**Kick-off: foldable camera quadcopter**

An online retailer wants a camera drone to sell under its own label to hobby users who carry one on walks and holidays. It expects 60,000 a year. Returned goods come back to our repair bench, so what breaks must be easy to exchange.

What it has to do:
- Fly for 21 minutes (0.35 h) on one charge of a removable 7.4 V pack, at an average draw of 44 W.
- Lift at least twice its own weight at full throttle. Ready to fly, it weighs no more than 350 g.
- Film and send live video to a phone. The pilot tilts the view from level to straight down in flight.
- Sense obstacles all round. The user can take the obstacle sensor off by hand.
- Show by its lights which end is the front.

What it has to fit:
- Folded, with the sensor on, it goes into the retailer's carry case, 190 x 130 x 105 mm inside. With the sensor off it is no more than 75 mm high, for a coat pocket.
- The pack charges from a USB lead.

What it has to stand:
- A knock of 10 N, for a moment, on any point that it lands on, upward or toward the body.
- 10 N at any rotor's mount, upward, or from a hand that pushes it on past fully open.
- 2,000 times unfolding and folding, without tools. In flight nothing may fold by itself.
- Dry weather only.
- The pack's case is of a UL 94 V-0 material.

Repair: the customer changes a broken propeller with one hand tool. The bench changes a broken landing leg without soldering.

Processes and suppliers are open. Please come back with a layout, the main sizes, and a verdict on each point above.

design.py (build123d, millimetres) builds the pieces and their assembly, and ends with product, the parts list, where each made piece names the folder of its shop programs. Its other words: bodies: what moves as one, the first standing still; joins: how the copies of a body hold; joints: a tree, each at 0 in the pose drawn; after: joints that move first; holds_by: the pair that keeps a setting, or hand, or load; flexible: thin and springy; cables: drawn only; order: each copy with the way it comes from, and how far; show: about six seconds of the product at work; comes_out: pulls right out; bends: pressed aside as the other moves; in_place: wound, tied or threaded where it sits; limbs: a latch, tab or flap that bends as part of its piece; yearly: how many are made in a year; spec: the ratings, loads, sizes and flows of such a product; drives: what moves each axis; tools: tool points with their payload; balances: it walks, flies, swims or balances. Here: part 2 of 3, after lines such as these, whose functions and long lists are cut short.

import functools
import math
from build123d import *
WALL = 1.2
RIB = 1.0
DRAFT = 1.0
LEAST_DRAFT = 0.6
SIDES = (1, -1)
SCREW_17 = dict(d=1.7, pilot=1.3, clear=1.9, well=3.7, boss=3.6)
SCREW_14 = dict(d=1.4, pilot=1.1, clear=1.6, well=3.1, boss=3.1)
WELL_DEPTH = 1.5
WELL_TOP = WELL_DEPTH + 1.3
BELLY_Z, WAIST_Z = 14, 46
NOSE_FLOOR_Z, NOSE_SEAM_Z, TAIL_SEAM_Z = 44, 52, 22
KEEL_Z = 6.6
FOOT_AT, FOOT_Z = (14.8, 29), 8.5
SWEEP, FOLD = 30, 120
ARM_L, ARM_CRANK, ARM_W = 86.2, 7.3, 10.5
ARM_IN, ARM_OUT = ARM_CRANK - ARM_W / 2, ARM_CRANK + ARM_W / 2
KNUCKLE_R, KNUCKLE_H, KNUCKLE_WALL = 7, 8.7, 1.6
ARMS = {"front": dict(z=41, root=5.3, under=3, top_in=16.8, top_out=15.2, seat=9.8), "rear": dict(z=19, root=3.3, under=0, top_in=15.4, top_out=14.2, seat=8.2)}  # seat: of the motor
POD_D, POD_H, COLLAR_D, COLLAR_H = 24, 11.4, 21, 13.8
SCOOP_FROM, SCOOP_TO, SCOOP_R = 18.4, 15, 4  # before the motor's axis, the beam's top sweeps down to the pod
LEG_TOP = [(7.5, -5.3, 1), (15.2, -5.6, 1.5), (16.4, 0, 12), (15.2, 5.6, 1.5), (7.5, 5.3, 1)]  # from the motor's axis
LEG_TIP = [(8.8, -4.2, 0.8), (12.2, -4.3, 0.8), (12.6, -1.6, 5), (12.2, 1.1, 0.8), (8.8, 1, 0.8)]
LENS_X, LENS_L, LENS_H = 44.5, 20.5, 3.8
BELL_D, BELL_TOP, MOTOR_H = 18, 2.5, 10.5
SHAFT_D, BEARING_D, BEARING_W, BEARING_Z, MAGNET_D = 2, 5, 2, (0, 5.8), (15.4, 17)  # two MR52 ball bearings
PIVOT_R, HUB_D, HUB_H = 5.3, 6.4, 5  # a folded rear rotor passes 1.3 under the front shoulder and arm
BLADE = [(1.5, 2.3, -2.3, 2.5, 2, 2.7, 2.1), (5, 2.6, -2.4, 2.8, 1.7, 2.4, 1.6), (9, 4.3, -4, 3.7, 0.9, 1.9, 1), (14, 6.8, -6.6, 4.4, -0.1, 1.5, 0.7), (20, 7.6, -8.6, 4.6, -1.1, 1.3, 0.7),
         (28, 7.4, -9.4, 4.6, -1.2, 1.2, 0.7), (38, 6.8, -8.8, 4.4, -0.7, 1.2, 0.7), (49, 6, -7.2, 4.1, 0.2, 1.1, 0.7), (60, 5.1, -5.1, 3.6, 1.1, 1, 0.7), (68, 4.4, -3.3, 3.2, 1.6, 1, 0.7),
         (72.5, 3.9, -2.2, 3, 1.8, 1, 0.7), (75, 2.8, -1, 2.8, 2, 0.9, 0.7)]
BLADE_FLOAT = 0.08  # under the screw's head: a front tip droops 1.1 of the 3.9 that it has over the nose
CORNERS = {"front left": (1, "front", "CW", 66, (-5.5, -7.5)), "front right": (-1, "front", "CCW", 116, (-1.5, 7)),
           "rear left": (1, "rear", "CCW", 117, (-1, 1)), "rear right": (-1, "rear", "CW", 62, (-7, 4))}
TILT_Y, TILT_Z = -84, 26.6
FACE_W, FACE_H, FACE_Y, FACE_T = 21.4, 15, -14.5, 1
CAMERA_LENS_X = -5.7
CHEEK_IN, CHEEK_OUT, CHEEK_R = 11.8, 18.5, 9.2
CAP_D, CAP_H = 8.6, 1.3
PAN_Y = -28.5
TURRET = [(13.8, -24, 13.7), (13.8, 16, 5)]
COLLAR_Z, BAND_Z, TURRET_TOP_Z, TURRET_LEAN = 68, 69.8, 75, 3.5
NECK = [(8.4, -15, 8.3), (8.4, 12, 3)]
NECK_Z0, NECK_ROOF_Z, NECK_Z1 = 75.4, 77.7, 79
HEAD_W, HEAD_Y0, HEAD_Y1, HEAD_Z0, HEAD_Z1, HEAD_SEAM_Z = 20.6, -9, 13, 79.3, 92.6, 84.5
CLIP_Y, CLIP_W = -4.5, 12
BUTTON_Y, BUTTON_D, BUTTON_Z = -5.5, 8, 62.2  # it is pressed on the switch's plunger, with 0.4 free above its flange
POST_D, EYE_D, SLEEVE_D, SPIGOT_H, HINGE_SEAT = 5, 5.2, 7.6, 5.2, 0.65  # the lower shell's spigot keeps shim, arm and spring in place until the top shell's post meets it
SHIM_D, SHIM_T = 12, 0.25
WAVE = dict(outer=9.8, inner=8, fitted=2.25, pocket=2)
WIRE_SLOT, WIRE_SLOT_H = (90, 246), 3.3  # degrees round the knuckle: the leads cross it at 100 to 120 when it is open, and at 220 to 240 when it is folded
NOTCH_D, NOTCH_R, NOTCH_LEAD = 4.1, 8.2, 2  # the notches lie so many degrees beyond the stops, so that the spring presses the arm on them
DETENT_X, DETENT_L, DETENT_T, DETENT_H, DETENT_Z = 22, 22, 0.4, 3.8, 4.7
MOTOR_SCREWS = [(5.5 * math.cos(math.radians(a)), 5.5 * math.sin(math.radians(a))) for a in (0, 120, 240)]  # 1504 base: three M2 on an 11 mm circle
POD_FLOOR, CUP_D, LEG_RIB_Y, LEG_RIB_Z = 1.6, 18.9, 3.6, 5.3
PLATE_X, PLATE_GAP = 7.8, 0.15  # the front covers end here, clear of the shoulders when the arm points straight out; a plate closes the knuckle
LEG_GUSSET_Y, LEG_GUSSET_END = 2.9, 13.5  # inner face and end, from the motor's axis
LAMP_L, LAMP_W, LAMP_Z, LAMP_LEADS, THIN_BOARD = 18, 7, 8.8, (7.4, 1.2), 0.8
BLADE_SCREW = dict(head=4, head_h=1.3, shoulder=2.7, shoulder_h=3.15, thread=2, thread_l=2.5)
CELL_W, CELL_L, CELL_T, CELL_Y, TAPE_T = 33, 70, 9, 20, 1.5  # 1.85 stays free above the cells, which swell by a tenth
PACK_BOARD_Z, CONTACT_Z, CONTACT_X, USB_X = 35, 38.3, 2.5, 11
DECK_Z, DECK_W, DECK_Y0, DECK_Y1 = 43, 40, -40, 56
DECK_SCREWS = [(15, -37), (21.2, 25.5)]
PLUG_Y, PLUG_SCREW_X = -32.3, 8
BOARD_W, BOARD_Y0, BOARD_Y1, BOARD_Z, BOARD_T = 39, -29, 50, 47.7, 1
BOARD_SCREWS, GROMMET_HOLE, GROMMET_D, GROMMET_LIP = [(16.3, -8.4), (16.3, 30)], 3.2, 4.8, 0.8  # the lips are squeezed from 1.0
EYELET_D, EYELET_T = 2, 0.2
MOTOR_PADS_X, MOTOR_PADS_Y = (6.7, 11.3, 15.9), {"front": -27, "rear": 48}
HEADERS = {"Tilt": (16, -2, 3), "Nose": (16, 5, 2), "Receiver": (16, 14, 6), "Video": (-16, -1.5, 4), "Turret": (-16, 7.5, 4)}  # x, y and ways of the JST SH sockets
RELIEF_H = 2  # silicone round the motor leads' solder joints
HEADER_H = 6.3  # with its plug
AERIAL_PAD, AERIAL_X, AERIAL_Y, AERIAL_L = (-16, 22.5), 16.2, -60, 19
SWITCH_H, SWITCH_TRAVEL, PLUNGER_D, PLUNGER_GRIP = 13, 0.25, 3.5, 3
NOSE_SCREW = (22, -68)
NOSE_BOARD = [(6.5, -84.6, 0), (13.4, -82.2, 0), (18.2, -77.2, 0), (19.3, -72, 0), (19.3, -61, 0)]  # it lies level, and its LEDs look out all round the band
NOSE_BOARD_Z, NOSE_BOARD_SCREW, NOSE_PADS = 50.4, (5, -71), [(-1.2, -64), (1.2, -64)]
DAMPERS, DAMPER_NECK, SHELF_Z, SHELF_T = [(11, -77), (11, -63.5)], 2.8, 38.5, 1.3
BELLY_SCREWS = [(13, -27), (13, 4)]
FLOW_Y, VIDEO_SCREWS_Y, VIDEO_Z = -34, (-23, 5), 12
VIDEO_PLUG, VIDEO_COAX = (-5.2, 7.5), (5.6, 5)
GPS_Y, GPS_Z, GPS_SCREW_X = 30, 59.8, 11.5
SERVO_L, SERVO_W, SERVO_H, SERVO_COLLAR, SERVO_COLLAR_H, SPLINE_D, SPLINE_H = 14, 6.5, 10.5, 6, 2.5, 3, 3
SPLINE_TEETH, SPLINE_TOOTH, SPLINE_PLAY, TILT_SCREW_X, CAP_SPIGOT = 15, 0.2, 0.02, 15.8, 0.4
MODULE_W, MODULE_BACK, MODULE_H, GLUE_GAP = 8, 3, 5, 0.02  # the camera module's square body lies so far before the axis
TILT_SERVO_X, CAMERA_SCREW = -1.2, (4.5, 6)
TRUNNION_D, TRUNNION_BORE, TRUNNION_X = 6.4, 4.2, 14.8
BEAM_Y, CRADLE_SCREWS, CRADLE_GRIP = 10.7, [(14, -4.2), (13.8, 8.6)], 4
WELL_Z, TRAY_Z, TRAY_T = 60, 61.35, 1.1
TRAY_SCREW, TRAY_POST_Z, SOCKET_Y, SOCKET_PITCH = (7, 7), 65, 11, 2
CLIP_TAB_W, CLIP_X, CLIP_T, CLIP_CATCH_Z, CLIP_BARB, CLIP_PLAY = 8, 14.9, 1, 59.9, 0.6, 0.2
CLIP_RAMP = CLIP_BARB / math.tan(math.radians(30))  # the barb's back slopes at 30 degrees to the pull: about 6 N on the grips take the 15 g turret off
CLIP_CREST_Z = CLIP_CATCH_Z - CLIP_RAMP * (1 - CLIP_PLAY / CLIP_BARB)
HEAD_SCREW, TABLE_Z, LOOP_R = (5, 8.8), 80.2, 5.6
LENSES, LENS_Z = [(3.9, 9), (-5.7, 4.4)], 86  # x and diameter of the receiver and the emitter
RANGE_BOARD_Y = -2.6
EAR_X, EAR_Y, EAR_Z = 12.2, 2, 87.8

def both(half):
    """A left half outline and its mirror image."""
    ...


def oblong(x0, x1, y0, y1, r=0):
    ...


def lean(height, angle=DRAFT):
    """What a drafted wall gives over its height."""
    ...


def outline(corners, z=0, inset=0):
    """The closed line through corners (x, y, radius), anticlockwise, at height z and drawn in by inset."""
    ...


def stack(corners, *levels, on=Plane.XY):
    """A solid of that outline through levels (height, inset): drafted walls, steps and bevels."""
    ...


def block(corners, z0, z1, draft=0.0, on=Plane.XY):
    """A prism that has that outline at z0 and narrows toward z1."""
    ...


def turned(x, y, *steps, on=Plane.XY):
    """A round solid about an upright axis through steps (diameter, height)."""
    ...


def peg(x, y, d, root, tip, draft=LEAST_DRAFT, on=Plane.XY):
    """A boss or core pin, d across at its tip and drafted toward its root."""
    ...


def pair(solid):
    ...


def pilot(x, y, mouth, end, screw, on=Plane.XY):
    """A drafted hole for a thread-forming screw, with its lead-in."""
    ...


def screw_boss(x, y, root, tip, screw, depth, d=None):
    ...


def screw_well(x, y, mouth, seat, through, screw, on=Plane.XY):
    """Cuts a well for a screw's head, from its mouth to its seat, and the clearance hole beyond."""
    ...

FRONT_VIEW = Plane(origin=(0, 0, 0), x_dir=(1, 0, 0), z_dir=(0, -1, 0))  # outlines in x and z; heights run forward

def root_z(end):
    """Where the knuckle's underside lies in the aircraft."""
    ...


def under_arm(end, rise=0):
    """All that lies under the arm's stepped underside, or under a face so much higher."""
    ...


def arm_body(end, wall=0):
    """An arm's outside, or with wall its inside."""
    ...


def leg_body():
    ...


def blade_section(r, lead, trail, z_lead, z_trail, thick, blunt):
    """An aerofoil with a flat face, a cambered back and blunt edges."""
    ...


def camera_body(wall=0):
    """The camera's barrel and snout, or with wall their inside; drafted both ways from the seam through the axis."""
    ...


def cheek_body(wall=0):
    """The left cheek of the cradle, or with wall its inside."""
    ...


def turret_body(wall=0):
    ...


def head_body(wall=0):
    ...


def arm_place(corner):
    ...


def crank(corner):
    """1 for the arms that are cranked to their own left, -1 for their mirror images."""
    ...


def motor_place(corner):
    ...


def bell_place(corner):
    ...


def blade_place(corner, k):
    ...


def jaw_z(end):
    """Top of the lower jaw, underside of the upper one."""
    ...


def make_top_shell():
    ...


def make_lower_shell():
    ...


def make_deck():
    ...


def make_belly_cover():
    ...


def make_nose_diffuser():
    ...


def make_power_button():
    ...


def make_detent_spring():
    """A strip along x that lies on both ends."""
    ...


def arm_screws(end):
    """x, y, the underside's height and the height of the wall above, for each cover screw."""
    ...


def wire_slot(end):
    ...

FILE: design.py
def lens_notch(z0, z1):
    return block(oblong(LENS_X - LENS_L / 2 - 0.1, LENS_X + LENS_L / 2 + 0.1, ARM_CRANK - 0.1, ARM_OUT + 2), z0, z1)


def knuckle_recesses(end):
    """The wave spring's pocket, and the detent's notches for open and folded."""
    top, low = ARMS[end]["root"] + KNUCKLE_H, ARMS[end]["root"] + WALL + WIRE_SLOT_H
    centres = [Vector(NOTCH_R, 0).rotate(Axis.Z, angle) for angle in (180 - SWEEP - NOTCH_LEAD, 180 - SWEEP + FOLD + NOTCH_LEAD)]
    pocket = turned(0, 0, (WAVE["outer"] + 0.3, top - WAVE["pocket"]), (WAVE["outer"] + 0.4, top - 0.3), (WAVE["outer"] + 0.9, top), (WAVE["outer"] + 0.9, top + 1))
    return [pocket, *(peg(at.X, at.Y, NOTCH_D, top + 1, low) for at in centres)]


def motor_cup(end):
    """What the pod's top gives way to: the motor's cup, the leads' slot, and the notch in the collar."""
    return [peg(ARM_L, ARM_CRANK, CUP_D, COLLAR_H + 1, ARMS[end]["seat"], DRAFT),
            block(oblong(ARM_L - 11.3, ARM_L - 6.6, ARM_CRANK - 2.4, ARM_CRANK + 2.4, 0.6), ARMS[end]["seat"] - POD_FLOOR, COLLAR_H + 1, -DRAFT),
            block(oblong(ARM_L - 12, ARM_L - 6, ARM_CRANK - 4, ARM_CRANK + 4), POD_H, COLLAR_H + 1)]


@functools.cache
def arm(end):
    a = ARMS[end]
    with BuildPart() as arm:
        add(arm_body(end))
        add(arm_body(end, WALL), mode=Mode.SUBTRACT)
        add([under_arm(end, WALL), wire_slot(end)], mode=Mode.SUBTRACT)
        # The hinge's eye, under the floor of the wave spring's pocket
        top, spring_seat = a["root"] + KNUCKLE_H, a["root"] + KNUCKLE_H - WAVE["pocket"]
        add([peg(0, 0, SLEEVE_D, spring_seat, a["root"] + WALL), peg(0, 0, WAVE["outer"] + 2.4, top - 0.5, spring_seat - 1.8)])
        add([turned(0, 0, (EYE_D + 0.12, a["root"]), (EYE_D - 0.02, spring_seat - 0.3), (EYE_D + 0.6, spring_seat)), *knuckle_recesses(end)], mode=Mode.SUBTRACT)
        for x, y, under, top in arm_screws(end):
            screw_boss(x, y, top - 0.8, under + WELL_TOP, SCREW_17, 4.6)
        add(motor_cup(end), mode=Mode.SUBTRACT)
        with Locations((ARM_L, ARM_CRANK, a["seat"] - POD_FLOOR / 2)):
            Cylinder(2.2, POD_FLOOR, mode=Mode.SUBTRACT)  # room for the shaft's clip
            with Locations(MOTOR_SCREWS):
                Cylinder(1.1, POD_FLOOR, mode=Mode.SUBTRACT)
        with Locations((ARM_L - SCOOP_TO - 0.2, ARM_CRANK, POD_H + 1)), GridLocations(0, 2.6, 1, 2):
            Box(1.8, 1.2, 6, mode=Mode.SUBTRACT)  # air slots
        if end == "front":
            add(lens_notch(0, a["under"] + LENS_H + 0.15), mode=Mode.SUBTRACT)
            screw_boss(LENS_X, ARM_CRANK, (a["top_in"] + a["top_out"]) / 2 - 0.8, LAMP_Z, SCREW_14, 4.2)
    return arm.part


def leg_core():
    """The leg's hollow, no wider than the room between the gussets that stand on its side walls"""
    share, height = 36 / ARMS["front"]["z"], -36
    deep = [tuple(t + (b - t) * share for t, b in zip(top, tip)) for top, tip in zip(LEG_TOP, LEG_TIP)]
    between_gussets = block(oblong(0, 20, -LEG_GUSSET_Y, LEG_GUSSET_Y), WALL, height, LEAST_DRAFT)
    return Pos(ARM_L, ARM_CRANK) * (Solid.make_loft([outline(deep, height, 1.1), outline(LEG_TOP, WALL, WALL)], ruled=True) & between_gussets)


def leg_gussets():
    """They carry the cover's ribs on over the leg's side walls, inside the hood"""
    start = LEG_TOP[0][0]
    slope = block([(start, WALL, 0), (LEG_GUSSET_END, WALL, 0), (start + 1, LEG_RIB_Z, 0), (start, LEG_RIB_Z, 0)], -8, 8, on=FRONT_VIEW)
    gusset = block(oblong(start, LEG_GUSSET_END + 1, LEG_GUSSET_Y, LEG_GUSSET_Y + RIB), WALL, LEG_RIB_Z, LEAST_DRAFT) & slope
    return [Pos(ARM_L, ARM_CRANK) * solid for solid in (gusset, gusset.mirror(Plane.XZ))]


@functools.cache
def arm_cover(end):
    a = ARMS[end]
    with BuildPart() as cover:
        add(arm_body(end))
        add(under_arm(end, WALL), mode=Mode.INTERSECT)
        add(under_arm(end), mode=Mode.SUBTRACT)
        if end == "front":
            add(leg_body())
            add([leg_core(), lens_notch(0, a["under"] + 2)], mode=Mode.SUBTRACT)
            # Ribs carry a knock on the leg to the screws and the pod's rim
            leg_x = ARM_L + LEG_TOP[0][0]
            add([block(oblong(ARM_L - 8.5, leg_x + 1, ARM_CRANK + y - WALL / 2, ARM_CRANK + y + WALL / 2), WALL / 2, LEG_RIB_Z, LEAST_DRAFT) for y in (-LEG_RIB_Y, LEG_RIB_Y)])
            add(block(oblong(leg_x - 0.1, leg_x + 1.1, ARM_CRANK - LEG_RIB_Y - 0.7, ARM_CRANK + LEG_RIB_Y + 0.7), WALL / 2, LEG_RIB_Z, LEAST_DRAFT))
            add(leg_gussets())
        add(turned(0, 0, (EYE_D + 0.6, a["root"]), (EYE_D, a["root"] + 0.3), (EYE_D, a["root"] + 2)), mode=Mode.SUBTRACT)
        for x, y, under, _ in arm_screws(end):  # the pads round the screw wells locate the cover between the arm's walls
            wide = ARM_W / 2 - WALL - 0.2 if x < ARM_L else 2.9
            add(block(oblong(x - 2.9, x + 2.9, y - wide, y + wide, 1.5 if x < ARM_L else 2.8), under + 0.6, under + WELL_TOP, DRAFT))
            screw_well(x, y, under - 0.1, under + WELL_DEPTH, under + 4, SCREW_17)
    return cover.part


def mirrored(part):
    with BuildPart() as other_hand:
        add(part)
        mirror(about=Plane.XZ, mode=Mode.REPLACE)
    return other_hand.part


def make_front_left_arm():
    return mirrored(arm("front"))


def make_front_right_arm():
    return arm("front")


def make_rear_left_arm():
    return arm("rear")


def make_rear_right_arm():
    return mirrored(arm("rear"))


def hinge_side(x):
    """All of a front arm's cover that lies inboard of x."""
    return block(oblong(-20, x, -20, 25), 0, 20)


def front_cover():
    """It ends short of the hinge, so that it comes off with the leg while the arm stays in its jaws."""
    with BuildPart() as cover:
        add(arm_cover("front"))
        add(hinge_side(PLATE_X + PLATE_GAP), mode=Mode.SUBTRACT)
    return cover.part


def hinge_plate():
    """It closes the front knuckle from below, and turns on the shim."""
    with BuildPart() as plate:
        add(arm_cover("front"))
        add(hinge_side(PLATE_X), mode=Mode.INTERSECT)
    return plate.part


def make_front_left_cover():
    return mirrored(front_cover())


def make_front_right_cover():
    return front_cover()


def make_front_left_hinge_plate():
    return mirrored(hinge_plate())


def make_front_right_hinge_plate():
    return hinge_plate()


def make_rear_left_cover():
    return arm_cover("rear")


def make_rear_right_cover():
    return mirrored(arm_cover("rear"))


def make_arm_lens():
    """Its origin lies under the arm's middle line; the face that shines forward is at +y."""
    with BuildPart() as lens:
        with BuildSketch(Plane.YZ):
            Rectangle(ARM_W / 2, LENS_H, align=Align.MIN)
            with Locations((0, WALL)):
                Rectangle(ARM_W / 2 - WALL, LENS_H, align=Align.MIN, mode=Mode.SUBTRACT)
        extrude(amount=LENS_L / 2, both=True)
        add(block(oblong(-LENS_L / 2 - 1.3, LENS_L / 2 + 1.3, -1.2, ARM_W / 2 - WALL - 0.15), WALL, WALL + 1.1))  # flange on the cover
        add(block(oblong(-LENS_L / 2, LENS_L / 2, 2, ARM_W / 2), WALL, WALL + 1.1))
    return lens.part


@functools.cache
def make_ccw_blade():
    """Its pivot is the z axis and it stands on the bell at z = 0."""
    screw = BLADE_SCREW
    with BuildPart() as blade:
        add(Solid.make_loft([blade_section(*row) for row in BLADE]))
        add(turned(0, 0, (HUB_D - 0.06, 0), (HUB_D, sum(BLADE[0][3:5]) / 2), (HUB_D - 0.06, HUB_H - 0.3), (HUB_D - 0.6, HUB_H)))
        seat = screw["shoulder_h"] - BLADE_FLOAT
        add(turned(0, 0, (screw["shoulder"] + 0.2, 0), (screw["shoulder"] + 0.2, seat), (screw["head"] + 0.3, seat), (screw["head"] + 0.4, HUB_H)), mode=Mode.SUBTRACT)
    return blade.part


def make_cw_blade():
    return mirrored(make_ccw_blade())


def make_blade_screw():
    """The shoulder bears on the bell at z = 0, and leaves the blade free."""
    s = BLADE_SCREW
    top = s["shoulder_h"] + s["head_h"]
    with BuildPart() as screw:
        add(turned(0, 0, (s["thread"], -s["thread_l"]), (s["thread"], -0.4), (s["thread"] - 0.26, -0.4), (s["thread"] - 0.26, 0), (s["shoulder"], 0), (s["shoulder"], s["shoulder_h"]),
                   (s["head"], s["shoulder_h"]), (s["head"], top - 0.3), (s["head"] - 0.6, top)))
        with BuildSketch(Plane.XY.offset(top)):
            RegularPolygon(1.5 / 2, 6, major_radius=False)  # 1.5 mm key
        extrude(amount=-1.2, mode=Mode.SUBTRACT)
    return screw.part


# ---------------------------------------------------------------- camera, about its tilt axis

def camera_side_holes():
    return [peg(0, 0, SERVO_COLLAR + 2 * GLUE_GAP, 9, 13, 0, on=Plane.YZ), peg(0, 0, TRUNNION_BORE, -9, -TRUNNION_X - 1, 0, on=Plane.YZ)]


def camera_vents():
    return [block(oblong(x, x + 1.1, -3, 1), 8, 12) for x in (-7.6, -5.2)]


def camera_half(way):
    """The shell before (-1) or behind (1) the seam, with its half of the hollow trunnion."""
    add(camera_body())
    add(turned(0, 0, (TRUNNION_D, -11), (TRUNNION_D, 0.3 - TRUNNION_X), (TRUNNION_D - 0.6, -TRUNNION_X), on=Plane.YZ))
    add([camera_body(WALL), *camera_side_holes(), block(oblong(-20, 20, -20, 20), 0, way * 20, on=FRONT_VIEW)], mode=Mode.SUBTRACT)


def servo_cheeks(way, half_width):
    """Bosses above and below the servo, which close on its far end."""
    x, grip = CAMERA_SCREW[0], SERVO_W / 2 + GLUE_GAP + lean(SERVO_L - SERVO_W / 2, LEAST_DRAFT)
    return [block(oblong(x - half_width, x + half_width, z0, z1), 0, -way * 14, -LEAST_DRAFT, on=FRONT_VIEW) & camera_body(WALL / 2) for z0, z1 in ((grip, 12), (-12, -grip))]


def module_seat():
    """Four stepped ribs: they keep the camera module's square body level, and stop it on their shoulders."""
    half, shoulder = MODULE_W / 2, MODULE_BACK + MODULE_H
    steps = [(half + GLUE_GAP + lean(MODULE_H - 1, LEAST_DRAFT), MODULE_BACK + 1), (half - 1.1, shoulder)]
    return [block(oblong(CAMERA_LENS_X + x0, CAMERA_LENS_X + x1, *sorted((way * z, way * 12))), start, 14, -LEAST_DRAFT, on=FRONT_VIEW) & camera_body(WALL / 2)
            for x0, x1 in ((-7, -2.6), (2.6, 3.6)) for way in SIDES for z, start in steps]


def make_camera_front():
    with BuildPart() as front:
        camera_half(-1)
        add([*servo_cheeks(-1, SCREW_14["boss"] / 2), *module_seat()])
        add(block(oblong(TILT_SERVO_X + SERVO_H + 0.2, 12, -2, 2), 4, 13, -LEAST_DRAFT, on=FRONT_VIEW) & camera_body(WALL / 2))  # the servo's end stop
        add([pilot(CAMERA_SCREW[0], side * CAMERA_SCREW[1], 0, 4.6, SCREW_14, FRONT_VIEW) for side in SIDES], mode=Mode.SUBTRACT)
        add(block(oblong(-FACE_W / 2 + 1, FACE_W / 2 - 1, -FACE_H / 2 + 1, FACE_H / 2 - 1, 1.8), -FACE_Y - 0.7, 20, on=FRONT_VIEW), mode=Mode.SUBTRACT)
        add([peg(CAMERA_LENS_X, 0, 7.1, 12, 15, 0, on=FRONT_VIEW), *camera_vents()], mode=Mode.SUBTRACT)
    return front.part


def make_camera_back():
    with BuildPart() as back:
        camera_half(1)
        add(servo_cheeks(1, SCREW_14["well"] / 2 + 1.05))
        add(block(oblong(TILT_SERVO_X - 0.2 - RIB, TILT_SERVO_X - 0.2, -2.5, 2.5), -1.6, -11, -LEAST_DRAFT, on=FRONT_VIEW) & camera_body(WALL / 2))  # the servo's end stop
        for side in SIDES:
            screw_well(CAMERA_SCREW[0], side * CAMERA_SCREW[1], -11, -1.5, 1, SCREW_14, on=FRONT_VIEW)
    return back.part


def make_camera_face():
    with BuildPart() as face:
        with BuildSketch():
            RectangleRounded(FACE_W - 2.2, FACE_H - 2.2, 1.7)
            with Locations((CAMERA_LENS_X, 0)):
                Circle(3, mode=Mode.SUBTRACT)
        extrude(amount=FACE_T)
    return face.part


def camera_room():
    """What the cradle leaves free for the camera, between the cheeks and before the cross beam."""
    return stack(oblong(-20, BEAM_Y, -20, 20), (-1, -lean(13, LEAST_DRAFT)), (CHEEK_IN, 0), on=Plane.YZ)


def cradle_room():
    """The inside of cheek and beam; the wall between them has a slot for the leads."""
    walls = [block(oblong(BEAM_Y - 0.4, BEAM_Y + WALL + 0.1, z0, z1), CHEEK_OUT, -2, LEAST_DRAFT, on=Plane.YZ) for z0, z1 in ((-12, -0.7), (2.6, 12))]
    return cheek_body(WALL) - walls


def cable_notch():
    return block(oblong(15, 19, -0.6, 3.2), -1, 1.8, on=Plane.YZ)


def cradle_half():
    """Cheek, half of the cross beam and the shelf that hangs on the dampers, drawn on the left."""
    shelf_z, (y, z) = SHELF_Z - TILT_Z, CRADLE_SCREWS[1]
    add(cheek_body())
    add([camera_room(), cradle_room(), cable_notch()], mode=Mode.SUBTRACT)
    add(block(oblong(y - 2.6, y + 2.6, 4.6, shelf_z + 0.5), 0, CRADLE_GRIP, DRAFT, on=Plane.YZ))
    add(stack(oblong(DAMPERS[0][1] - TILT_Y - 3, DAMPERS[1][1] - TILT_Y + 3, shelf_z, shelf_z + SHELF_T), (0, -0.08), (DAMPERS[0][0] + 3.3, 0.08), on=Plane.YZ))
    add(damper_holes(), mode=Mode.SUBTRACT)


def damper_holes(top=SHELF_Z + SHELF_T + 1):
    return [peg(x, y - TILT_Y, DAMPER_NECK + 0.05, SHELF_Z - TILT_Z - 0.2, top - TILT_Z, 0) for x, y in DAMPERS]


def spline(length, play=0):
    """The servo's toothed 3 mm output, or with play the socket that is pushed on it."""
    tip, pitch = (SPLINE_D + play) / 2, 360 / SPLINE_TEETH
    tooth = [(tip - SPLINE_TOOTH, -0.33), (tip, -0.17), (tip, 0.17), (tip - SPLINE_TOOTH, 0.33)]
    return block([(*tuple(Vector(r, 0).rotate(Axis.Z, (k + share) * pitch))[:2], 0) for k in range(SPLINE_TEETH) for r, share in tooth], 0, length)


def make_left_cradle():
    with BuildPart() as cradle:
        cradle_half()
        add(peg(0, 0, 5.2, CHEEK_OUT - 0.5, CHEEK_IN + 0.1, on=Plane.YZ))  # takes the servo's spline
        add(Plane.YZ.offset(CHEEK_IN) * spline(SPLINE_H, SPLINE_PLAY), mode=Mode.SUBTRACT)
        screw_well(0, 0, CHEEK_OUT + 1, TILT_SCREW_X, CHEEK_IN, SCREW_14, on=Plane.YZ)
        add(block(oblong(BEAM_Y + 0.9, 16, -7.3, CRADLE_SCREWS[0][1] + 1.6), 0, CHEEK_OUT - 0.6, -LEAST_DRAFT, on=Plane.YZ) & cheek_body(WALL / 2) - block(oblong(-20, 20, -20, 20), -2, 0, on=Plane.YZ))
        add([pilot(y, z, 0, 5, SCREW_14, Plane.YZ) for y, z in CRADLE_SCREWS], mode=Mode.SUBTRACT)
    return cradle.part


def make_cheek_cap():
    """On the left it hides the spline's screw."""
    spigot = SCREW_14["well"] - 0.1
    with BuildPart() as cap:
        add(turned(0, 0, (spigot - 0.2, -CAP_SPIGOT), (spigot, 0), (CAP_D, 0), (CAP_D - 2 * lean(CAP_H), CAP_H - 0.3), (CAP_D - 0.6, CAP_H)))
    return cap.part


def make_right_cradle():
    with BuildPart() as cradle:
        cradle_half()
        add(peg(0, 0, TRUNNION_D + 2.4, CHEEK_OUT - 0.5, CHEEK_IN + 0.1, on=Plane.YZ))  # the trunnion's bearing, open aft for the leads
        add([peg(0, 0, TRUNNION_D + 0.12, CHEEK_IN, CHEEK_OUT - WALL, on=Plane.YZ), block(oblong(0, 6, -1.7, 1.7), CHEEK_IN, CHEEK_OUT - WALL, LEAST_DRAFT, on=Plane.YZ)], mode=Mode.SUBTRACT)
        add(block(oblong(BEAM_Y + 0.9, 16, -7.3, CRADLE_SCREWS[0][1] + 2.6), 0, CHEEK_OUT - 0.6, -LEAST_DRAFT, on=Plane.YZ) & cheek_body(WALL / 2) - block(oblong(-20, 20, -20, 20), -2, 0, on=Plane.YZ))
        add(peg(0, 0, SCREW_14["well"], CHEEK_OUT + 1, CHEEK_OUT - CAP_SPIGOT - 0.05, on=Plane.YZ), mode=Mode.SUBTRACT)  # locates the cap
        screw_well(*CRADLE_SCREWS[0], CHEEK_OUT + 1, CRADLE_GRIP, -1, SCREW_14, on=Plane.YZ)
        add(peg(*CRADLE_SCREWS[1], SCREW_14["clear"], -1, CRADLE_GRIP + 1, 0, on=Plane.YZ), mode=Mode.SUBTRACT)
        mirror(about=Plane.YZ, mode=Mode.REPLACE)
    return cradle.part


# ---------------------------------------------------------------- turret, about its pan axis

def loop_slot(way, z0, z1):
    """The range finder's lead slants through the base and the turntable, and lies nearly two turns round the hub between them."""
    return block(oblong(way * 0.8 - 3, way * 0.8 + 3, LOOP_R - 0.4 + 0.4 * way - 0.4, LOOP_R + 0.9 + 0.4 * way, 0.8), z0, z1)


def make_turret_base():
    ceiling, servo_top = TURRET_TOP_Z - WALL, TRAY_Z + TRAY_T + SERVO_H
    slope = (TURRET_LEAN - 0.1) / (TURRET_TOP_Z - BAND_Z)
    y0, y1, catch = CLIP_Y - CLIP_TAB_W / 2, CLIP_Y + CLIP_TAB_W / 2, CLIP_CREST_Z + CLIP_RAMP
    with BuildPart() as base:
        add(turret_body())
        for z in (71.5, 72.9, 74.3):  # finger grips
            add(pair(block(oblong(9, TURRET[0][0] - 0.1 - (z - 0.9 - BAND_Z) * slope, y0 - 0.5, y1 + 0.5), z - 1.1, z)))
        add(turret_body(WALL), mode=Mode.SUBTRACT)
        # Latch tabs
        add(pair(Solid.make_loft([outline(oblong(CLIP_X - CLIP_T - k * 0.25, CLIP_X - k * 0.13, y0 + k * 0.13, y1 - k * 0.13), z) for k, z in ((0, catch), (1, BAND_Z))], ruled=True)))
        barb = [(-CLIP_T, CLIP_CREST_Z - 1.8), (-0.2, CLIP_CREST_Z - 1.8), (CLIP_BARB, CLIP_CREST_Z - 0.2), (CLIP_BARB, CLIP_CREST_Z), (0, catch), (-CLIP_T, catch)]
        add(pair(block([(CLIP_X + x, z, 0) for x, z in barb], -y1, -y0, on=FRONT_VIEW)))
        add(peg(0, 0, SERVO_COLLAR + 2.4, ceiling + 0.2, servo_top + 0.05))  # holds the servo down
        add([peg(0, 0, SERVO_COLLAR + 0.2, servo_top, TURRET_TOP_Z, 0), loop_slot(1, ceiling - 1, TURRET_TOP_Z)], mode=Mode.SUBTRACT)
        for side in SIDES:
            screw_boss(side * TRAY_SCREW[0], TRAY_SCREW[1], ceiling + 0.2, TRAY_POST_Z, SCREW_14, 4.8)
    return base.part


def tray_body(wall=0):
    return stack(both(TURRET), (TRAY_Z + wall, WALL + 0.35 + wall), (COLLAR_Z + 0.9 + bool(wall), WALL + 0.2 + wall))


def make_turret_tray():
    floor, x, y0, y1 = TRAY_Z + TRAY_T, SERVO_W / 2 + 0.1, SERVO_W / 2 - SERVO_L - 0.1, SERVO_W / 2 + 0.1
    with BuildPart() as tray:
        add(tray_body())
        add(tray_body(TRAY_T), mode=Mode.SUBTRACT)
        add(block(oblong(-x - WALL, x + WALL, y0 - WALL, y1 + WALL, 1), floor, floor + 2.5))  # the servo's nest
        add([block(oblong(-x, x, y0, y1), floor, floor + 3), block(oblong(-4.4, 4.4, SOCKET_Y - 1.4, SOCKET_Y + 1.4), TRAY_Z, floor)], mode=Mode.SUBTRACT)
        for side in SIDES:
            add(peg(side * TRAY_SCREW[0], TRAY_SCREW[1], SCREW_14["well"] + 2, floor, TRAY_POST_Z))
            screw_well(side * TRAY_SCREW[0], TRAY_SCREW[1], TRAY_Z, TRAY_POST_Z - WALL, TRAY_POST_Z, SCREW_14)
    return tray.part

def make_turntable():
    spline_z, half = TRAY_Z + TRAY_T + SERVO_H + SERVO_COLLAR_H, HEAD_W / 2 - WALL - 0.2
    with BuildPart() as table:
        add(stack(both(NECK), (NECK_Z0, lean(3.6)), (NECK_Z1 - 0.4, 0), (NECK_Z1, 0.4)))
        add(block(oblong(-half, half, HEAD_Y0 + WALL + 0.2, HEAD_Y1 - WALL - 0.2, 0.8), NECK_Z1 - 0.4, TABLE_Z))  # the head's floor
        add(stack(both(NECK), (NECK_Z0, WALL), (NECK_ROOF_Z, WALL + lean(2.5))), mode=Mode.SUBTRACT)
        add(stack(both(NECK), (NECK_Z1 - 0.3, WALL), (NECK_Z1, WALL)) & block(oblong(-10, 10, -20, HEAD_Y0 + WALL), NECK_Z0, TABLE_Z), mode=Mode.SUBTRACT)  # a rim stands round its nose
        add(peg(0, 0, 5.2, NECK_Z1, spline_z + 0.1))
        add([Pos(0, 0, spline_z) * spline(SPLINE_H, SPLINE_PLAY), peg(0, 0, SCREW_14["clear"], NECK_Z0, TABLE_Z, 0), loop_slot(-1, NECK_Z0, TABLE_Z)], mode=Mode.SUBTRACT)
        add(pair(peg(*HEAD_SCREW, SCREW_14["clear"], NECK_Z0, TABLE_Z, 0)), mode=Mode.SUBTRACT)
    return table.part


def head_window():
    return block(oblong(-8.6, 8.6, LENS_Z - 4.75, LENS_Z + 4.75, 1), -HEAD_Y0 - WALL - 0.5, -HEAD_Y0 + 1, on=FRONT_VIEW)


def ear_holes():
    return pair(peg(EAR_X, EAR_Z, 1.3, -EAR_Y + 1, -EAR_Y - 2, 0, on=FRONT_VIEW))


def make_turret_head():
    ceiling, side_x = HEAD_Z1 - WALL, HEAD_W / 2 - 0.6
    with BuildPart() as head:
        add(head_body())
        add(block(oblong(0.9 - HEAD_W / 2, HEAD_W / 2 - 0.9, HEAD_Z0, HEAD_Z1 - 0.4, 1.5), -HEAD_Y0 - 0.9, -HEAD_Y0, on=FRONT_VIEW))  # flat seat for the face
        add([head_body(WALL), head_window()], mode=Mode.SUBTRACT)
        # The ears and fins on its sides
        add(pair(block([(side_x, EAR_Y - 7, 0), (EAR_X + 2.2, EAR_Y - 2.5, 0.8), (EAR_X + 2.2, EAR_Y + 3, 0.8), (side_x, EAR_Y + 5, 0)], HEAD_SEAM_Z - WALL, HEAD_SEAM_Z)))
        ear = block([(side_x, HEAD_SEAM_Z - 0.5, 0), (EAR_X + 2.1, HEAD_SEAM_Z - 0.5, 0), (EAR_X + 2, EAR_Z + 1.4, 2), (side_x, EAR_Z + 3, 0)], -EAR_Y - 2, -EAR_Y + 1, on=FRONT_VIEW)
        add(pair(ear & block(oblong(5, 20, EAR_Y, EAR_Y + 1.5), HEAD_SEAM_Z - 1, HEAD_Z1, DRAFT)))
        add(ear_holes(), mode=Mode.SUBTRACT)
        # The slot through which the spline's screw is driven, and a vent
        add([block(oblong(-3.8, 3.8, -2.2, 2.2, 1.2), HEAD_Z1 - 0.2, HEAD_Z1 + 1), block(oblong(-2, 2, -1.8, 1.8, 0.4), ceiling - 1, HEAD_Z1), peg(-4.7, -6, 1.6, ceiling - 1, HEAD_Z1, 0)], mode=Mode.SUBTRACT)
        add(pair(block(oblong(6.5, side_x, RANGE_BOARD_Y, RANGE_BOARD_Y + WALL), ceiling + 0.2, LENS_Z - 3, LEAST_DRAFT) & head_body(WALL / 2)))  # seats for the range finder
        for side in SIDES:
            x, y = side * HEAD_SCREW[0], HEAD_SCREW[1]
            add(block(oblong(x - 0.4, x + 0.4, y, HEAD_Y1 - WALL / 2), TABLE_Z + 0.2, ceiling + 0.2, -LEAST_DRAFT))  # ties the boss to the wall
            screw_boss(x, y, ceiling + 0.2, TABLE_Z, SCREW_14, 4.7)
    return head.part


def make_turret_face():
    with BuildPart() as face:
        with BuildSketch():
            RectangleRounded(HEAD_W - 0.8, 12.2, 2.2)
        extrude(amount=FACE_T)
        for x, d in LENSES:
            add(turned(x, 0, (d + 2, FACE_T), (d + 1.4, FACE_T + 0.4)))  # bezel
            add(peg(x, 0, d + 0.15, 0, 2, 0), mode=Mode.SUBTRACT)
    return face.part


# ---------------------------------------------------------------- circuit boards, bare

def make_main_board():
    with BuildPart() as board:
        with BuildSketch():
            with Locations((0, (BOARD_Y0 + BOARD_Y1) / 2)):
                RectangleRounded(BOARD_W, BOARD_Y1 - BOARD_Y0, 1.5)
            with Locations([(side * x, y) for side in SIDES for x, y in BOARD_SCREWS]):
                Circle(GROMMET_HOLE / 2, mode=Mode.SUBTRACT)
        extrude(amount=BOARD_T)
    return board.part


def make_nose_light_board():
    with BuildPart() as board:
        add(block(both(NOSE_BOARD), 0, THIN_BOARD))
        add(pair(peg(*NOSE_BOARD_SCREW, SCREW_14["clear"], 0, THIN_BOARD, 0)), mode=Mode.SUBTRACT)
    return board.part


def make_arm_lamp_board():
    with BuildPart() as board:
        Box(LAMP_L, LAMP_W, THIN_BOARD, align=(Align.CENTER, Align.CENTER, Align.MIN))
        Cylinder(SCREW_14["clear"] / 2, 2 * THIN_BOARD, mode=Mode.SUBTRACT)
    return board.part


# ---------------------------------------------------------------- bought parts

@functools.cache
def make_pan_screw(d, length, pointed=True):
    """Cross-recessed pan head; the head bears at z = 0."""
    head, high = {1.4: (2.7, 1.16), 1.7: (3.2, 1.41), 2: (4, 1.6)}[d]
    tip = [(0.3, -length), (d, 0.8 * d - length)] if pointed else [(0.75 * d, -length), (d, 0.12 * d - length)]
    with BuildPart() as screw:
        add(turned(0, 0, *tip, (d, 0), (head, 0), (head, 0.55 * high), (0.68 * head, high)))
        with BuildSketch(Plane.XY.offset(high)):
            Rectangle(0.55 * head, 0.13 * head)
            Rectangle(0.13 * head, 0.55 * head)
        extrude(amount=-0.6 * high, mode=Mode.SUBTRACT)
    return screw.part


def make_motor_base():
    with BuildPart() as base:
        add(turned(0, 0, (15.6, 0), (15.6, 2.5), (6, 2.5), (6, 7.8)))  # foot and bearing tube
        add([peg(0, 0, BEARING_D - 0.7, 0, 8, 0), *(peg(0, 0, BEARING_D, z, z + BEARING_W, 0) for z in BEARING_Z)], mode=Mode.SUBTRACT)
        add([peg(x, y, 2, 0, 2.5, 0) for x, y in MOTOR_SCREWS], mode=Mode.SUBTRACT)
        add(block(oblong(-9, -6.4, -2.2, 2.2), 0, 2.5), mode=Mode.SUBTRACT)  # the leads leave here
    return base.part


def make_motor_windings():
    with BuildPart() as stator:
        with Locations((0, 0, 5.4)):
            Cylinder(7.5, 4)  # the 15 x 4 stack
            Cylinder(6.5, 4.6)
            Cylinder(3, 6, mode=Mode.SUBTRACT)
            with PolarLocations(6.2, 9):
                Box(4.4, 0.7, 6, mode=Mode.SUBTRACT)
    return stator.part


def make_bearing_outer_ring():
    with BuildPart() as ring:
        add(turned(0, 0, (BEARING_D, 0), (BEARING_D, BEARING_W)))
        add(turned(0, 0, (4.3, 0), (4.3, 0.15), (3.05, 0.15), (3.05, BEARING_W - 0.15), (4.3, BEARING_W - 0.15), (4.3, BEARING_W)), mode=Mode.SUBTRACT)
    return ring.part


def make_bearing_inner_ring():
    with BuildPart() as ring:
        add(peg(0, 0, 3, 0, BEARING_W, 0))
        add(peg(0, 0, SHAFT_D, 0, BEARING_W, 0), mode=Mode.SUBTRACT)
    return ring.part


def make_motor_magnets():
    """Twelve poles round the nine teeth."""
    with BuildPart() as magnets:
        with Locations((0, 0, 5.4)):
            Cylinder(MAGNET_D[1] / 2, 4.4)
            Cylinder(MAGNET_D[0] / 2, 4.4, mode=Mode.SUBTRACT)
            with PolarLocations(MAGNET_D[0] / 2, 12):
                Box(1, 0.6, 5, mode=Mode.SUBTRACT)
    return magnets.part


def make_motor_bell():
    with BuildPart() as bell:
        add(turned(0, 0, (BELL_D, 2.9), (BELL_D, MOTOR_H - 0.3), (BELL_D - 0.6, MOTOR_H)))
        add(turned(0, 0, (MAGNET_D[1], 2), (MAGNET_D[1], 7.6), (MAGNET_D[0], 7.6), (MAGNET_D[0], MOTOR_H - BELL_TOP)), mode=Mode.SUBTRACT)
        with BuildSketch(Plane.XY.offset(MOTOR_H)):
            for start in (50, 230):  # air windows
                SlotArc(CenterArc((0, 0), 5.8, start, 55, mode=Mode.PRIVATE), 3.2)
            with PolarLocations(6.3, 2, 140):  # balancing holes
                Circle(0.75)
            with GridLocations(2 * PIVOT_R, 0, 2, 1):
                Circle(BLADE_SCREW["thread"] / 2)
        extrude(amount=-BELL_TOP, mode=Mode.SUBTRACT)
        add(pair(peg(PIVOT_R, 0, 2.1, MOTOR_H, MOTOR_H - 0.5, 0)), mode=Mode.SUBTRACT)
        with Locations((0, 0, MOTOR_H)), PolarLocations(BELL_D / 2, 48):  # serrated rim
            Box(0.6, 0.6, 1.8, rotation=(0, 0, 45), mode=Mode.SUBTRACT)
        add(turned(0, 0, (3, -0.6), (3, 0), (SHAFT_D, 0), (SHAFT_D, 7.8), (3, 7.8), (3, 8.1), (3.6, 8.1), (3.6, MOTOR_H + 0.5), (SHAFT_D, MOTOR_H + 0.5), (SHAFT_D, MOTOR_H + 1.5)))  # shaft, with its clip
    return bell.part


def make_servo_case():
    """The kind without ears, held by its case. Its output is the z axis; the long end points to -y."""
    with BuildPart() as case:
        add(block(oblong(-SERVO_W / 2, SERVO_W / 2, SERVO_W / 2 - SERVO_L, SERVO_W / 2, 0.5), 0, SERVO_H))
        add(peg(0, 0, SERVO_COLLAR, SERVO_H, SERVO_H + SERVO_COLLAR_H, 0))
        add(peg(0, 0, SPLINE_D + 0.05, SERVO_H - 2, SERVO_H + SERVO_COLLAR_H, 0), mode=Mode.SUBTRACT)
    return case.part


def make_servo_output():
    top = SERVO_H + SERVO_COLLAR_H
    with BuildPart() as output:
        add([peg(0, 0, SPLINE_D, SERVO_H - 1.95, top, 0), Pos(0, 0, top) * spline(SPLINE_H)])
        add(peg(0, 0, SCREW_14["pilot"], top - 1, top + SPLINE_H, 0), mode=Mode.SUBTRACT)
    return output.part


def make_camera_module():
    """Looks along +z from the back of its board."""
    with BuildPart() as module:
        add(block(oblong(-MODULE_W / 2, MODULE_W / 2, -MODULE_W / 2, MODULE_W / 2, 0.5), 0, MODULE_H))
        add(turned(0, 0, (7, MODULE_H), (7, 10.7), (5.8, 10.7), (5.8, 11.3), (4.4, 11.3), (3, 11.7)))  # M7 lens
    return module.part


def make_flow_camera():
    with BuildPart() as module:
        add(block(oblong(-4, 4, -4, 4, 0.4), 0, 4))
        add(peg(0, 0, 5, 0, -1, 0))
    return module.part


def make_range_finder():
    """Looks along +z from the back of its board."""
    reach = RANGE_BOARD_Y - HEAD_Y0 + 0.9
    with BuildPart() as module:
        add(block(oblong(-8.4, 8.4, -4.6, 4.6, 1), 0, 1))
        for x, d in LENSES:
            add(turned(x, 0, (d, 1), (d, reach), (0.8 * d, reach), (0.8 * d, reach - 0.6)))
            with BuildSketch(Plane.XZ):  # the lens
                with Locations((x, reach - 0.65)):
                    Ellipse(0.39 * d, 0.12 * d)
                    Rectangle(d, d, align=Align.MIN, mode=Mode.INTERSECT)
            revolve(axis=Axis((x, 0, 0), (0, 0, 1)))
    return module.part


def make_video_board():
    with BuildPart() as module:
        add(block(oblong(-8.3, 8.3, VIDEO_SCREWS_Y[0] - 2.5, VIDEO_SCREWS_Y[1] + 2.5, 1), 0, 1))
        add(block(oblong(-6.5, 6.5, VIDEO_SCREWS_Y[0] + 8, VIDEO_SCREWS_Y[1] - 3), 1, 3.2))  # shield
        add(pair(block(oblong(2.4, 7.8, VIDEO_SCREWS_Y[0], VIDEO_SCREWS_Y[0] + 4), 1, 3.8)))  # the cameras' sockets
        add(block(oblong(VIDEO_PLUG[0] - 3, VIDEO_PLUG[0] + 3, VIDEO_PLUG[1] - 4.3, VIDEO_PLUG[1]), 1, 3.9))  # JST SH, four ways, side entry
        add(peg(*VIDEO_COAX, 2.6, 1, 3.5, 0))  # U.FL, with its plug
        add([peg(0, y, SCREW_14["clear"], 0, 1, 0) for y in VIDEO_SCREWS_Y], mode=Mode.SUBTRACT)
    return module.part


def make_gps_module():
    with BuildPart() as module:
        add(block(oblong(-GPS_SCREW_X - 2, GPS_SCREW_X + 2, -10, 10, 1), -THIN_BOARD, 0))
        add(block(oblong(-9, 9, -9, 9, 1), 0, 4))  # patch aerial
        add([block(oblong(-7, 7, -4, 8), -2.8, -THIN_BOARD), block(oblong(-4, 4, -10, -6), -3.7, -THIN_BOARD)])  # shield, six-pin socket
        add(pair(peg(GPS_SCREW_X, 0, SCREW_14["clear"], -1, 0, 0)), mode=Mode.SUBTRACT)
    return module.part


def make_turret_socket():
    """Four ways at 2 mm pitch; its flange lies under z = 0."""
    with BuildPart() as socket:
        add([block(oblong(-4.3, 4.3, -1.3, 1.3), -3.2, WALL), block(oblong(-5.6, 5.6, -2.4, 2.4), -1, 0)])
        with GridLocations(SOCKET_PITCH, 0, 4, 1):
            Cylinder(0.31, 5, mode=Mode.SUBTRACT)
    return socket.part


def make_turret_plug():
    with BuildPart() as plug:
        add([block(oblong(-4.3, 4.3, -1.3, 1.3), -TRAY_T, 1), block(oblong(-5, 5, -1.6, 2.2), 0, 1)])
        with Locations((0, 0, -TRAY_T - 1.6)), GridLocations(SOCKET_PITCH, 0, 4, 1):
            Cylinder(0.3, 3.2)
    return plug.part


def make_battery_plug():
    """Two blades that point aft, on a body that hangs from its flange at z = 0; the solder cups stand above."""
    contact_z = CONTACT_Z - DECK_Z
    with BuildPart() as plug:
        add([block(oblong(-5, 5, -2.5, 2.5), contact_z - 2.5, 0), block(oblong(-PLUG_SCREW_X - 2.2, PLUG_SCREW_X + 2.2, -2.5, 2.5, 1), -WALL, 0), *pair(peg(CONTACT_X, 0, 2.4, 0, WALL, 0))])
        blade = [(CONTACT_X + x, y, 0) for x, y in ((-0.4, 2.5), (0.4, 2.5), (0.4, 6.9), (0.15, 7.5), (-0.15, 7.5), (-0.4, 6.9))]
        add(pair(block(blade, contact_z - 1.4, contact_z + 1.4)))
        add(pair(peg(PLUG_SCREW_X, 0, SCREW_17["clear"], -WALL, 0, 0)), mode=Mode.SUBTRACT)
    return plug.part


def make_pack_board():
    """Protection, balancing and charging, with the blade socket and a micro USB socket at its front edge, y = 0."""
    contact_z = CONTACT_Z - PACK_BOARD_Z
    with BuildPart() as board:
        add(block(oblong(-16.6, 16.6, 0, 11.5, 1), 0, 1))
        add([block(oblong(-5, 5, -1, 6), 1, contact_z + 2.3), block(oblong(USB_X - 3.8, USB_X + 3.8, -1, 4.5), 1, 3.8), block(oblong(-12, 12, 7, 11), -1.6, 0)])
        funnel = [(CONTACT_X + x, y, 0) for x, y in ((-1.1, -1), (1.1, -1), (0.41, 0.2), (0.41, 4.5), (-0.41, 4.5), (-0.41, 0.2))]
        add(pair(block(funnel, contact_z - 1.8, contact_z + 1.8)), mode=Mode.SUBTRACT)
        add(block(oblong(USB_X - 3.45, USB_X + 3.45, -1, 3), 1.45, 3.35), mode=Mode.SUBTRACT)
    return board.part


def make_cell():
    with BuildPart() as cell:
        Box(CELL_W, CELL_L, CELL_T, align=(Align.CENTER, Align.CENTER, Align.MIN))
        fillet(cell.edges().filter_by(Axis.Y), 1.5)
    return cell.part


def make_cell_tape():
    with BuildPart() as tape:
        Box(CELL_W - 6, 50, TAPE_T, align=(Align.CENTER, Align.CENTER, Align.MIN))
    return tape.part


def make_switch_body():
    with BuildPart() as body:
        add(block(oblong(-3, 3, -3, 3), 0, 3.4))
        add(turned(0, 0, (4.5, 2), (4.5, 2.85), (PLUNGER_D + 0.05, 2.85), (PLUNGER_D + 0.05, 3.4)), mode=Mode.SUBTRACT)
    return body.part


def make_switch_plunger():
    with BuildPart() as plunger:
        add(turned(0, 0, (4.4, 2 + SWITCH_TRAVEL), (4.4, 2.85), (PLUNGER_D, 2.85), (PLUNGER_D, SWITCH_H)))
    return plunger.part


def make_header(ways):
    """A JST SH top-entry socket with its plug; the row lies along y."""
    half = (ways + 2) / 2
    with BuildPart() as header:
        add([block(oblong(-1.45, 1.45, -half, half), 0, 4.25), block(oblong(-1.2, 1.2, 0.5 - half, half - 0.5), 4.25, HEADER_H)])
    return header.part


def make_strain_relief():
    pitch = MOTOR_PADS_X[1] - MOTOR_PADS_X[0]
    with BuildPart() as bead:
        with BuildSketch():
            SlotCenterToCenter(2 * pitch, 2.6)
            with GridLocations(pitch, 0, 3, 1):
                Circle(0.5, mode=Mode.SUBTRACT)
        extrude(amount=RELIEF_H)
    return bead.part


def make_aerial():
    """Its feed is at the origin."""
    with BuildPart() as aerial:
        add([block(oblong(-2, 2, -AERIAL_L, 0, 0.5), 0, THIN_BOARD), block(oblong(-1.2, 1.2, -3, 0), THIN_BOARD, 2.2)])
    return aerial.part


def make_grommet():
    with BuildPart() as grommet:
        add(turned(0, 0, (GROMMET_D, -GROMMET_LIP), (GROMMET_D, 0), (GROMMET_HOLE, 0), (GROMMET_HOLE, BOARD_T), (GROMMET_D, BOARD_T), (GROMMET_D, BOARD_T + GROMMET_LIP)))
        add(peg(0, 0, EYELET_D, -2, 3, 0), mode=Mode.SUBTRACT)
    return grommet.part


def make_eyelet():
    """The screw is tightened on it, so that the grommet keeps its squeeze."""
    top = BOARD_T + GROMMET_LIP
    with BuildPart() as eyelet:
        add(turned(0, 0, (EYELET_D, -GROMMET_LIP), (EYELET_D, top), (GROMMET_D - 0.4, top), (GROMMET_D - 0.4, top + EYELET_T)))
        add(peg(0, 0, 1.5, -2, 3, 0), mode=Mode.SUBTRACT)
    return eyelet.part


def make_damper():
    top = NOSE_FLOOR_Z + WALL + 0.2
    with BuildPart() as damper:
        add(turned(0, 0, (3, SHELF_Z - 1.3), (4.4, SHELF_Z + 0.03), (DAMPER_NECK, SHELF_Z + 0.03), (DAMPER_NECK, SHELF_Z + SHELF_T - 0.03), (4.4, SHELF_Z + SHELF_T - 0.03), (5.6, 41.2), (5.6, 42.6),
                   (4.4, NOSE_FLOOR_Z), (DAMPER_NECK, NOSE_FLOOR_Z), (DAMPER_NECK, top), (4.4, top), (3, top + 1.2)))
        add(peg(0, 0, 1.6, 30, 50, 0), mode=Mode.SUBTRACT)
    return damper.part


def make_hinge_shim():
    with BuildPart() as shim:
        Cylinder(SHIM_D / 2, SHIM_T, align=(Align.CENTER, Align.CENTER, Align.MIN))
        Cylinder(EYE_D / 2, 1, mode=Mode.SUBTRACT)
    return shim.part


def make_wave_spring():
    with BuildPart() as spring:
        with BuildSketch():
            Circle(WAVE["outer"] / 2)
            Circle(WAVE["inner"] / 2, mode=Mode.SUBTRACT)
        extrude(amount=WAVE["fitted"])
    return spring.part


def make_foot():
    with BuildPart() as foot:
        add(turned(0, 0, (5, -1.5), (6, 0)))
    return foot.part


# ---------------------------------------------------------------- where things stand

FRONT = [c for c in CORNERS if CORNERS[c][1] == "front"]
BLADES = {hand: [(c, k) for c in CORNERS if CORNERS[c][2] == hand for k in (0, 1)] for hand in ("CW", "CCW")}
AT_CAMERA, AT_TURRET = Pos(0, TILT_Y, TILT_Z), Pos(0, PAN_Y, 0)
AT_TILT_SERVO = AT_CAMERA * Location(Plane(origin=(TILT_SERVO_X, 0, 0), x_dir=(0, 0, -1), z_dir=(1, 0, 0)))
AT_PAN_SERVO = AT_TURRET * Pos(0, 0, TRAY_Z + TRAY_T)
FROM_BELOW, FACING_FRONT, FROM_BEHIND, FROM_RIGHT, FROM_LEFT = Rot(180, 0, 0), Rot(90, 0, 0), Rot(-90, 0, 0), Rot(0, -90, 0), Rot(0, 90, 0)
BOARD_TOP = BOARD_Z + BOARD_T


def on_arm(corner, x, y, z):
    return arm_place(corner) * Pos(x, crank(corner) * y, z)


def hinge_at(corner, z):
    return Pos(arm_place(corner).position.X, arm_place(corner).position.Y, z)


def detent_place(corner):
    side, end = CORNERS[corner][:2]
    return Location(Plane(origin=(side * DETENT_X, arm_place(corner).position.Y, root_z(end) + DETENT_Z + DETENT_H / 2), x_dir=(0, 1, 0), z_dir=(side, 0, 0)))


def each_side(places):
    return [(side * x, y) for x, y in places for side in SIDES]


if __name__ == "__main__":
    base, windings, bell, spring, shim, lens, lamp = make_motor_base(), make_motor_windings(), make_motor_bell(), make_detent_spring(), make_hinge_shim(), make_arm_lens(), make_arm_lamp_board()
    cw_blade, ccw_blade, blade_screw, grommet, damper, foot, cell = make_cw_blade(), make_ccw_blade(), make_blade_screw(), make_grommet(), make_damper(), make_foot(), make_cell()
    magnets, outer_ring, inner_ring = make_motor_magnets(), make_bearing_outer_ring(), make_bearing_inner_ring()
    assembly = Compound(children=[
        Location() * make_lower_shell(),  # Lower shell-1
        Location() * make_top_shell(),  # Top shell-1
        Location() * make_deck(),  # Deck-1
        Location() * make_belly_cover(),  # Belly cover-1
        Location() * make_nose_diffuser(),  # Nose diffuser-1
        Pos(0, BUTTON_Y, 0) * make_power_button(),  # Power button-1
        arm_place("front left") * make_front_left_arm(),  # Front left arm-1
        arm_place("front right") * make_front_right_arm(),  # Front right arm-1
        arm_place("rear left") * make_rear_left_arm(),  # Rear left arm-1
        arm_place("rear right") * make_rear_right_arm(),  # Rear right arm-1
        arm_place("front left") * make_front_left_cover(),  # Front left cover-1
        arm_place("front right") * make_front_right_cover(),  # Front right cover-1
        arm_place("front left") * make_front_left_hinge_plate(),  # Front left hinge plate-1
        arm_place("front right") * make_front_right_hinge_plate(),  # Front right hinge plate-1
        arm_place("rear left") * make_rear_left_cover(),  # Rear left cover-1
        arm_place("rear right") * make_rear_right_cover(),  # Rear right cover-1
        *[on_arm(c, x, y, under + WELL_DEPTH) * FROM_BELOW * make_pan_screw(1.7, 5) for c in CORNERS for x, y, under, _ in arm_screws(CORNERS[c][1])],  # Cover screw
        *[on_arm(c, LENS_X, ARM_CRANK, ARMS["front"]["under"]) * Rot(0, 0, 90 - 90 * crank(c)) * lens for c in FRONT],  # Arm lens
        *[on_arm(c, LENS_X, ARM_CRANK, LAMP_Z) * FROM_BELOW * lamp for c in FRONT],  # Arm lamp board
        *[on_arm(c, LENS_X, ARM_CRANK, LAMP_Z - THIN_BOARD) * FROM_BELOW * make_pan_screw(1.4, 4) for c in FRONT],  # Lamp screw
        *[motor_place(c) * base for c in CORNERS],  # Motor base
        *[motor_place(c) * windings for c in CORNERS],  # Motor windings
        *[bell_place(c) * bell for c in CORNERS],  # Motor bell
        *[bell_place(c) * magnets for c in CORNERS],  # Motor magnets
        *[motor_place(c) * Pos(0, 0, z) * outer_ring for c in CORNERS for z in BEARING_Z],  # Motor bearing outer ring
        *[motor_place(c) * Pos(0, 0, z) * inner_ring for c in CORNERS for z in BEARING_Z],  # Motor bearing inner ring
        *[motor_place(c) * Pos(x, y, -POD_FLOOR) * FROM_BELOW * make_pan_screw(2, 4, False) for c in CORNERS for x, y in MOTOR_SCREWS],  # Motor screw
        *[blade_place(c, k) * cw_blade for c, k in BLADES["CW"]],  # CW blade
        *[blade_place(c, k) * ccw_blade for c, k in BLADES["CCW"]],  # CCW blade
        *[blade_place(c, k) * blade_screw for c in CORNERS for k in (0, 1)],  # Blade screw
        *[hinge_at(c, jaw_z(CORNERS[c][1])[1] - WAVE["fitted"]) * make_wave_spring() for c in CORNERS],  # Wave spring
        *[hinge_at(c, jaw_z(CORNERS[c][1])[0]) * shim for c in CORNERS],  # Hinge shim
        *[hinge_at(c, jaw_z(CORNERS[c][1])[0] - HINGE_SEAT) * FROM_BELOW * make_pan_screw(1.7, 10) for c in CORNERS],  # Hinge screw
        *[detent_place(c) * spring for c in CORNERS],  # Detent spring
        *[Pos(x, y, NOSE_FLOOR_Z + WELL_DEPTH) * FROM_BELOW * make_pan_screw(1.7, 6) for x, y in each_side([NOSE_SCREW])],  # Nose screw
        *[Pos(x, y, DECK_Z + WALL) * make_pan_screw(1.7, 6) for x, y in each_side(DECK_SCREWS)],  # Deck screw
        Pos(0, PLUG_Y, DECK_Z) * make_battery_plug(),  # Battery plug-1
        *[Pos(side * PLUG_SCREW_X, PLUG_Y, DECK_Z - WALL) * FROM_BELOW * make_pan_screw(1.7, 5) for side in SIDES],  # Plug screw
        Pos(0, 0, BOARD_Z) * make_main_board(),  # Main board-1
        *[Pos(x, y, BOARD_Z) * grommet for x, y in each_side(BOARD_SCREWS)],  # Board grommet
        *[Pos(x, y, BOARD_Z) * make_eyelet() for x, y in each_side(BOARD_SCREWS)],  # Grommet eyelet
        *[Pos(x, y, BOARD_TOP + GROMMET_LIP + EYELET_T) * make_pan_screw(1.4, 6) for x, y in each_side(BOARD_SCREWS)],  # Board screw
        Pos(*HEADERS["Tilt"][:2], BOARD_TOP) * make_header(HEADERS["Tilt"][2]),  # Tilt header-1
        Pos(*HEADERS["Nose"][:2], BOARD_TOP) * make_header(HEADERS["Nose"][2]),  # Nose header-1
        Pos(*HEADERS["Receiver"][:2], BOARD_TOP) * make_header(HEADERS["Receiver"][2]),  # Receiver header-1
        Pos(*HEADERS["Video"][:2], BOARD_TOP) * make_header(HEADERS["Video"][2]),  # Video header-1
        Pos(*HEADERS["Turret"][:2], BOARD_TOP) * make_header(HEADERS["Turret"][2]),  # Turret header-1
        *[Pos(side * MOTOR_PADS_X[1], MOTOR_PADS_Y[end], BOARD_TOP) * make_strain_relief() for side, end, *_ in CORNERS.values()],  # Strain relief
        *[Pos(side * AERIAL_X, AERIAL_Y, NOSE_FLOOR_Z + WALL + 0.2) * make_aerial() for side in SIDES],  # Aerial
        Pos(0, BUTTON_Y, BOARD_TOP) * make_switch_body(),  # Power switch-1
        Pos(0, BUTTON_Y, BOARD_TOP) * make_switch_plunger(),  # Power switch plunger-1
        Pos(0, 0, NOSE_BOARD_Z) * make_nose_light_board(),  # Nose light board-1
        *[Pos(x, y, NOSE_BOARD_Z + THIN_BOARD) * make_pan_screw(1.4, 4) for x, y in each_side([NOSE_BOARD_SCREW])],  # Light screw
        Pos(0, GPS_Y, GPS_Z) * make_gps_module(),  # Satellite receiver-1
        *[Pos(side * GPS_SCREW_X, GPS_Y, GPS_Z - THIN_BOARD) * FROM_BELOW * make_pan_screw(1.4, 4) for side in SIDES],  # Receiver screw
        AT_TURRET * Pos(0, SOCKET_Y, WELL_Z) * make_turret_socket(),  # Turret socket-1
        Pos(0, 0, VIDEO_Z) * make_video_board(),  # Video board-1
        *[Pos(0, y, VIDEO_Z + 1) * make_pan_screw(1.4, 4) for y in VIDEO_SCREWS_Y],  # Video screw
        Pos(0, FLOW_Y, KEEL_Z + WALL) * make_flow_camera(),  # Flow camera-1
        *[Pos(x, y, BELLY_Z - WALL) * FROM_BELOW * make_pan_screw(1.7, 5) for x, y in each_side(BELLY_SCREWS)],  # Belly screw
        *[Pos(x, y, FOOT_Z) * foot for x, y in each_side([FOOT_AT])],  # Foot
        AT_CAMERA * make_camera_front(),  # Camera front-1
        AT_CAMERA * make_camera_back(),  # Camera back-1
        AT_CAMERA * Pos(0, FACE_Y + 0.7, 0) * FACING_FRONT * make_camera_face(),  # Camera face-1
        AT_CAMERA * Pos(CAMERA_LENS_X, -MODULE_BACK, 0) * FACING_FRONT * make_camera_module(),  # Camera module-1
        AT_TILT_SERVO * make_servo_case(),  # Tilt servo-1
        AT_TILT_SERVO * Rot(0, 0, 90) * make_servo_output(),  # Tilt servo output-1
        *[AT_CAMERA * Pos(CAMERA_SCREW[0], 1.5, side * CAMERA_SCREW[1]) * FROM_BEHIND * make_pan_screw(1.4, 5) for side in SIDES],  # Camera screw
        AT_CAMERA * make_left_cradle(),  # Left cradle-1
        AT_CAMERA * make_right_cradle(),  # Right cradle-1
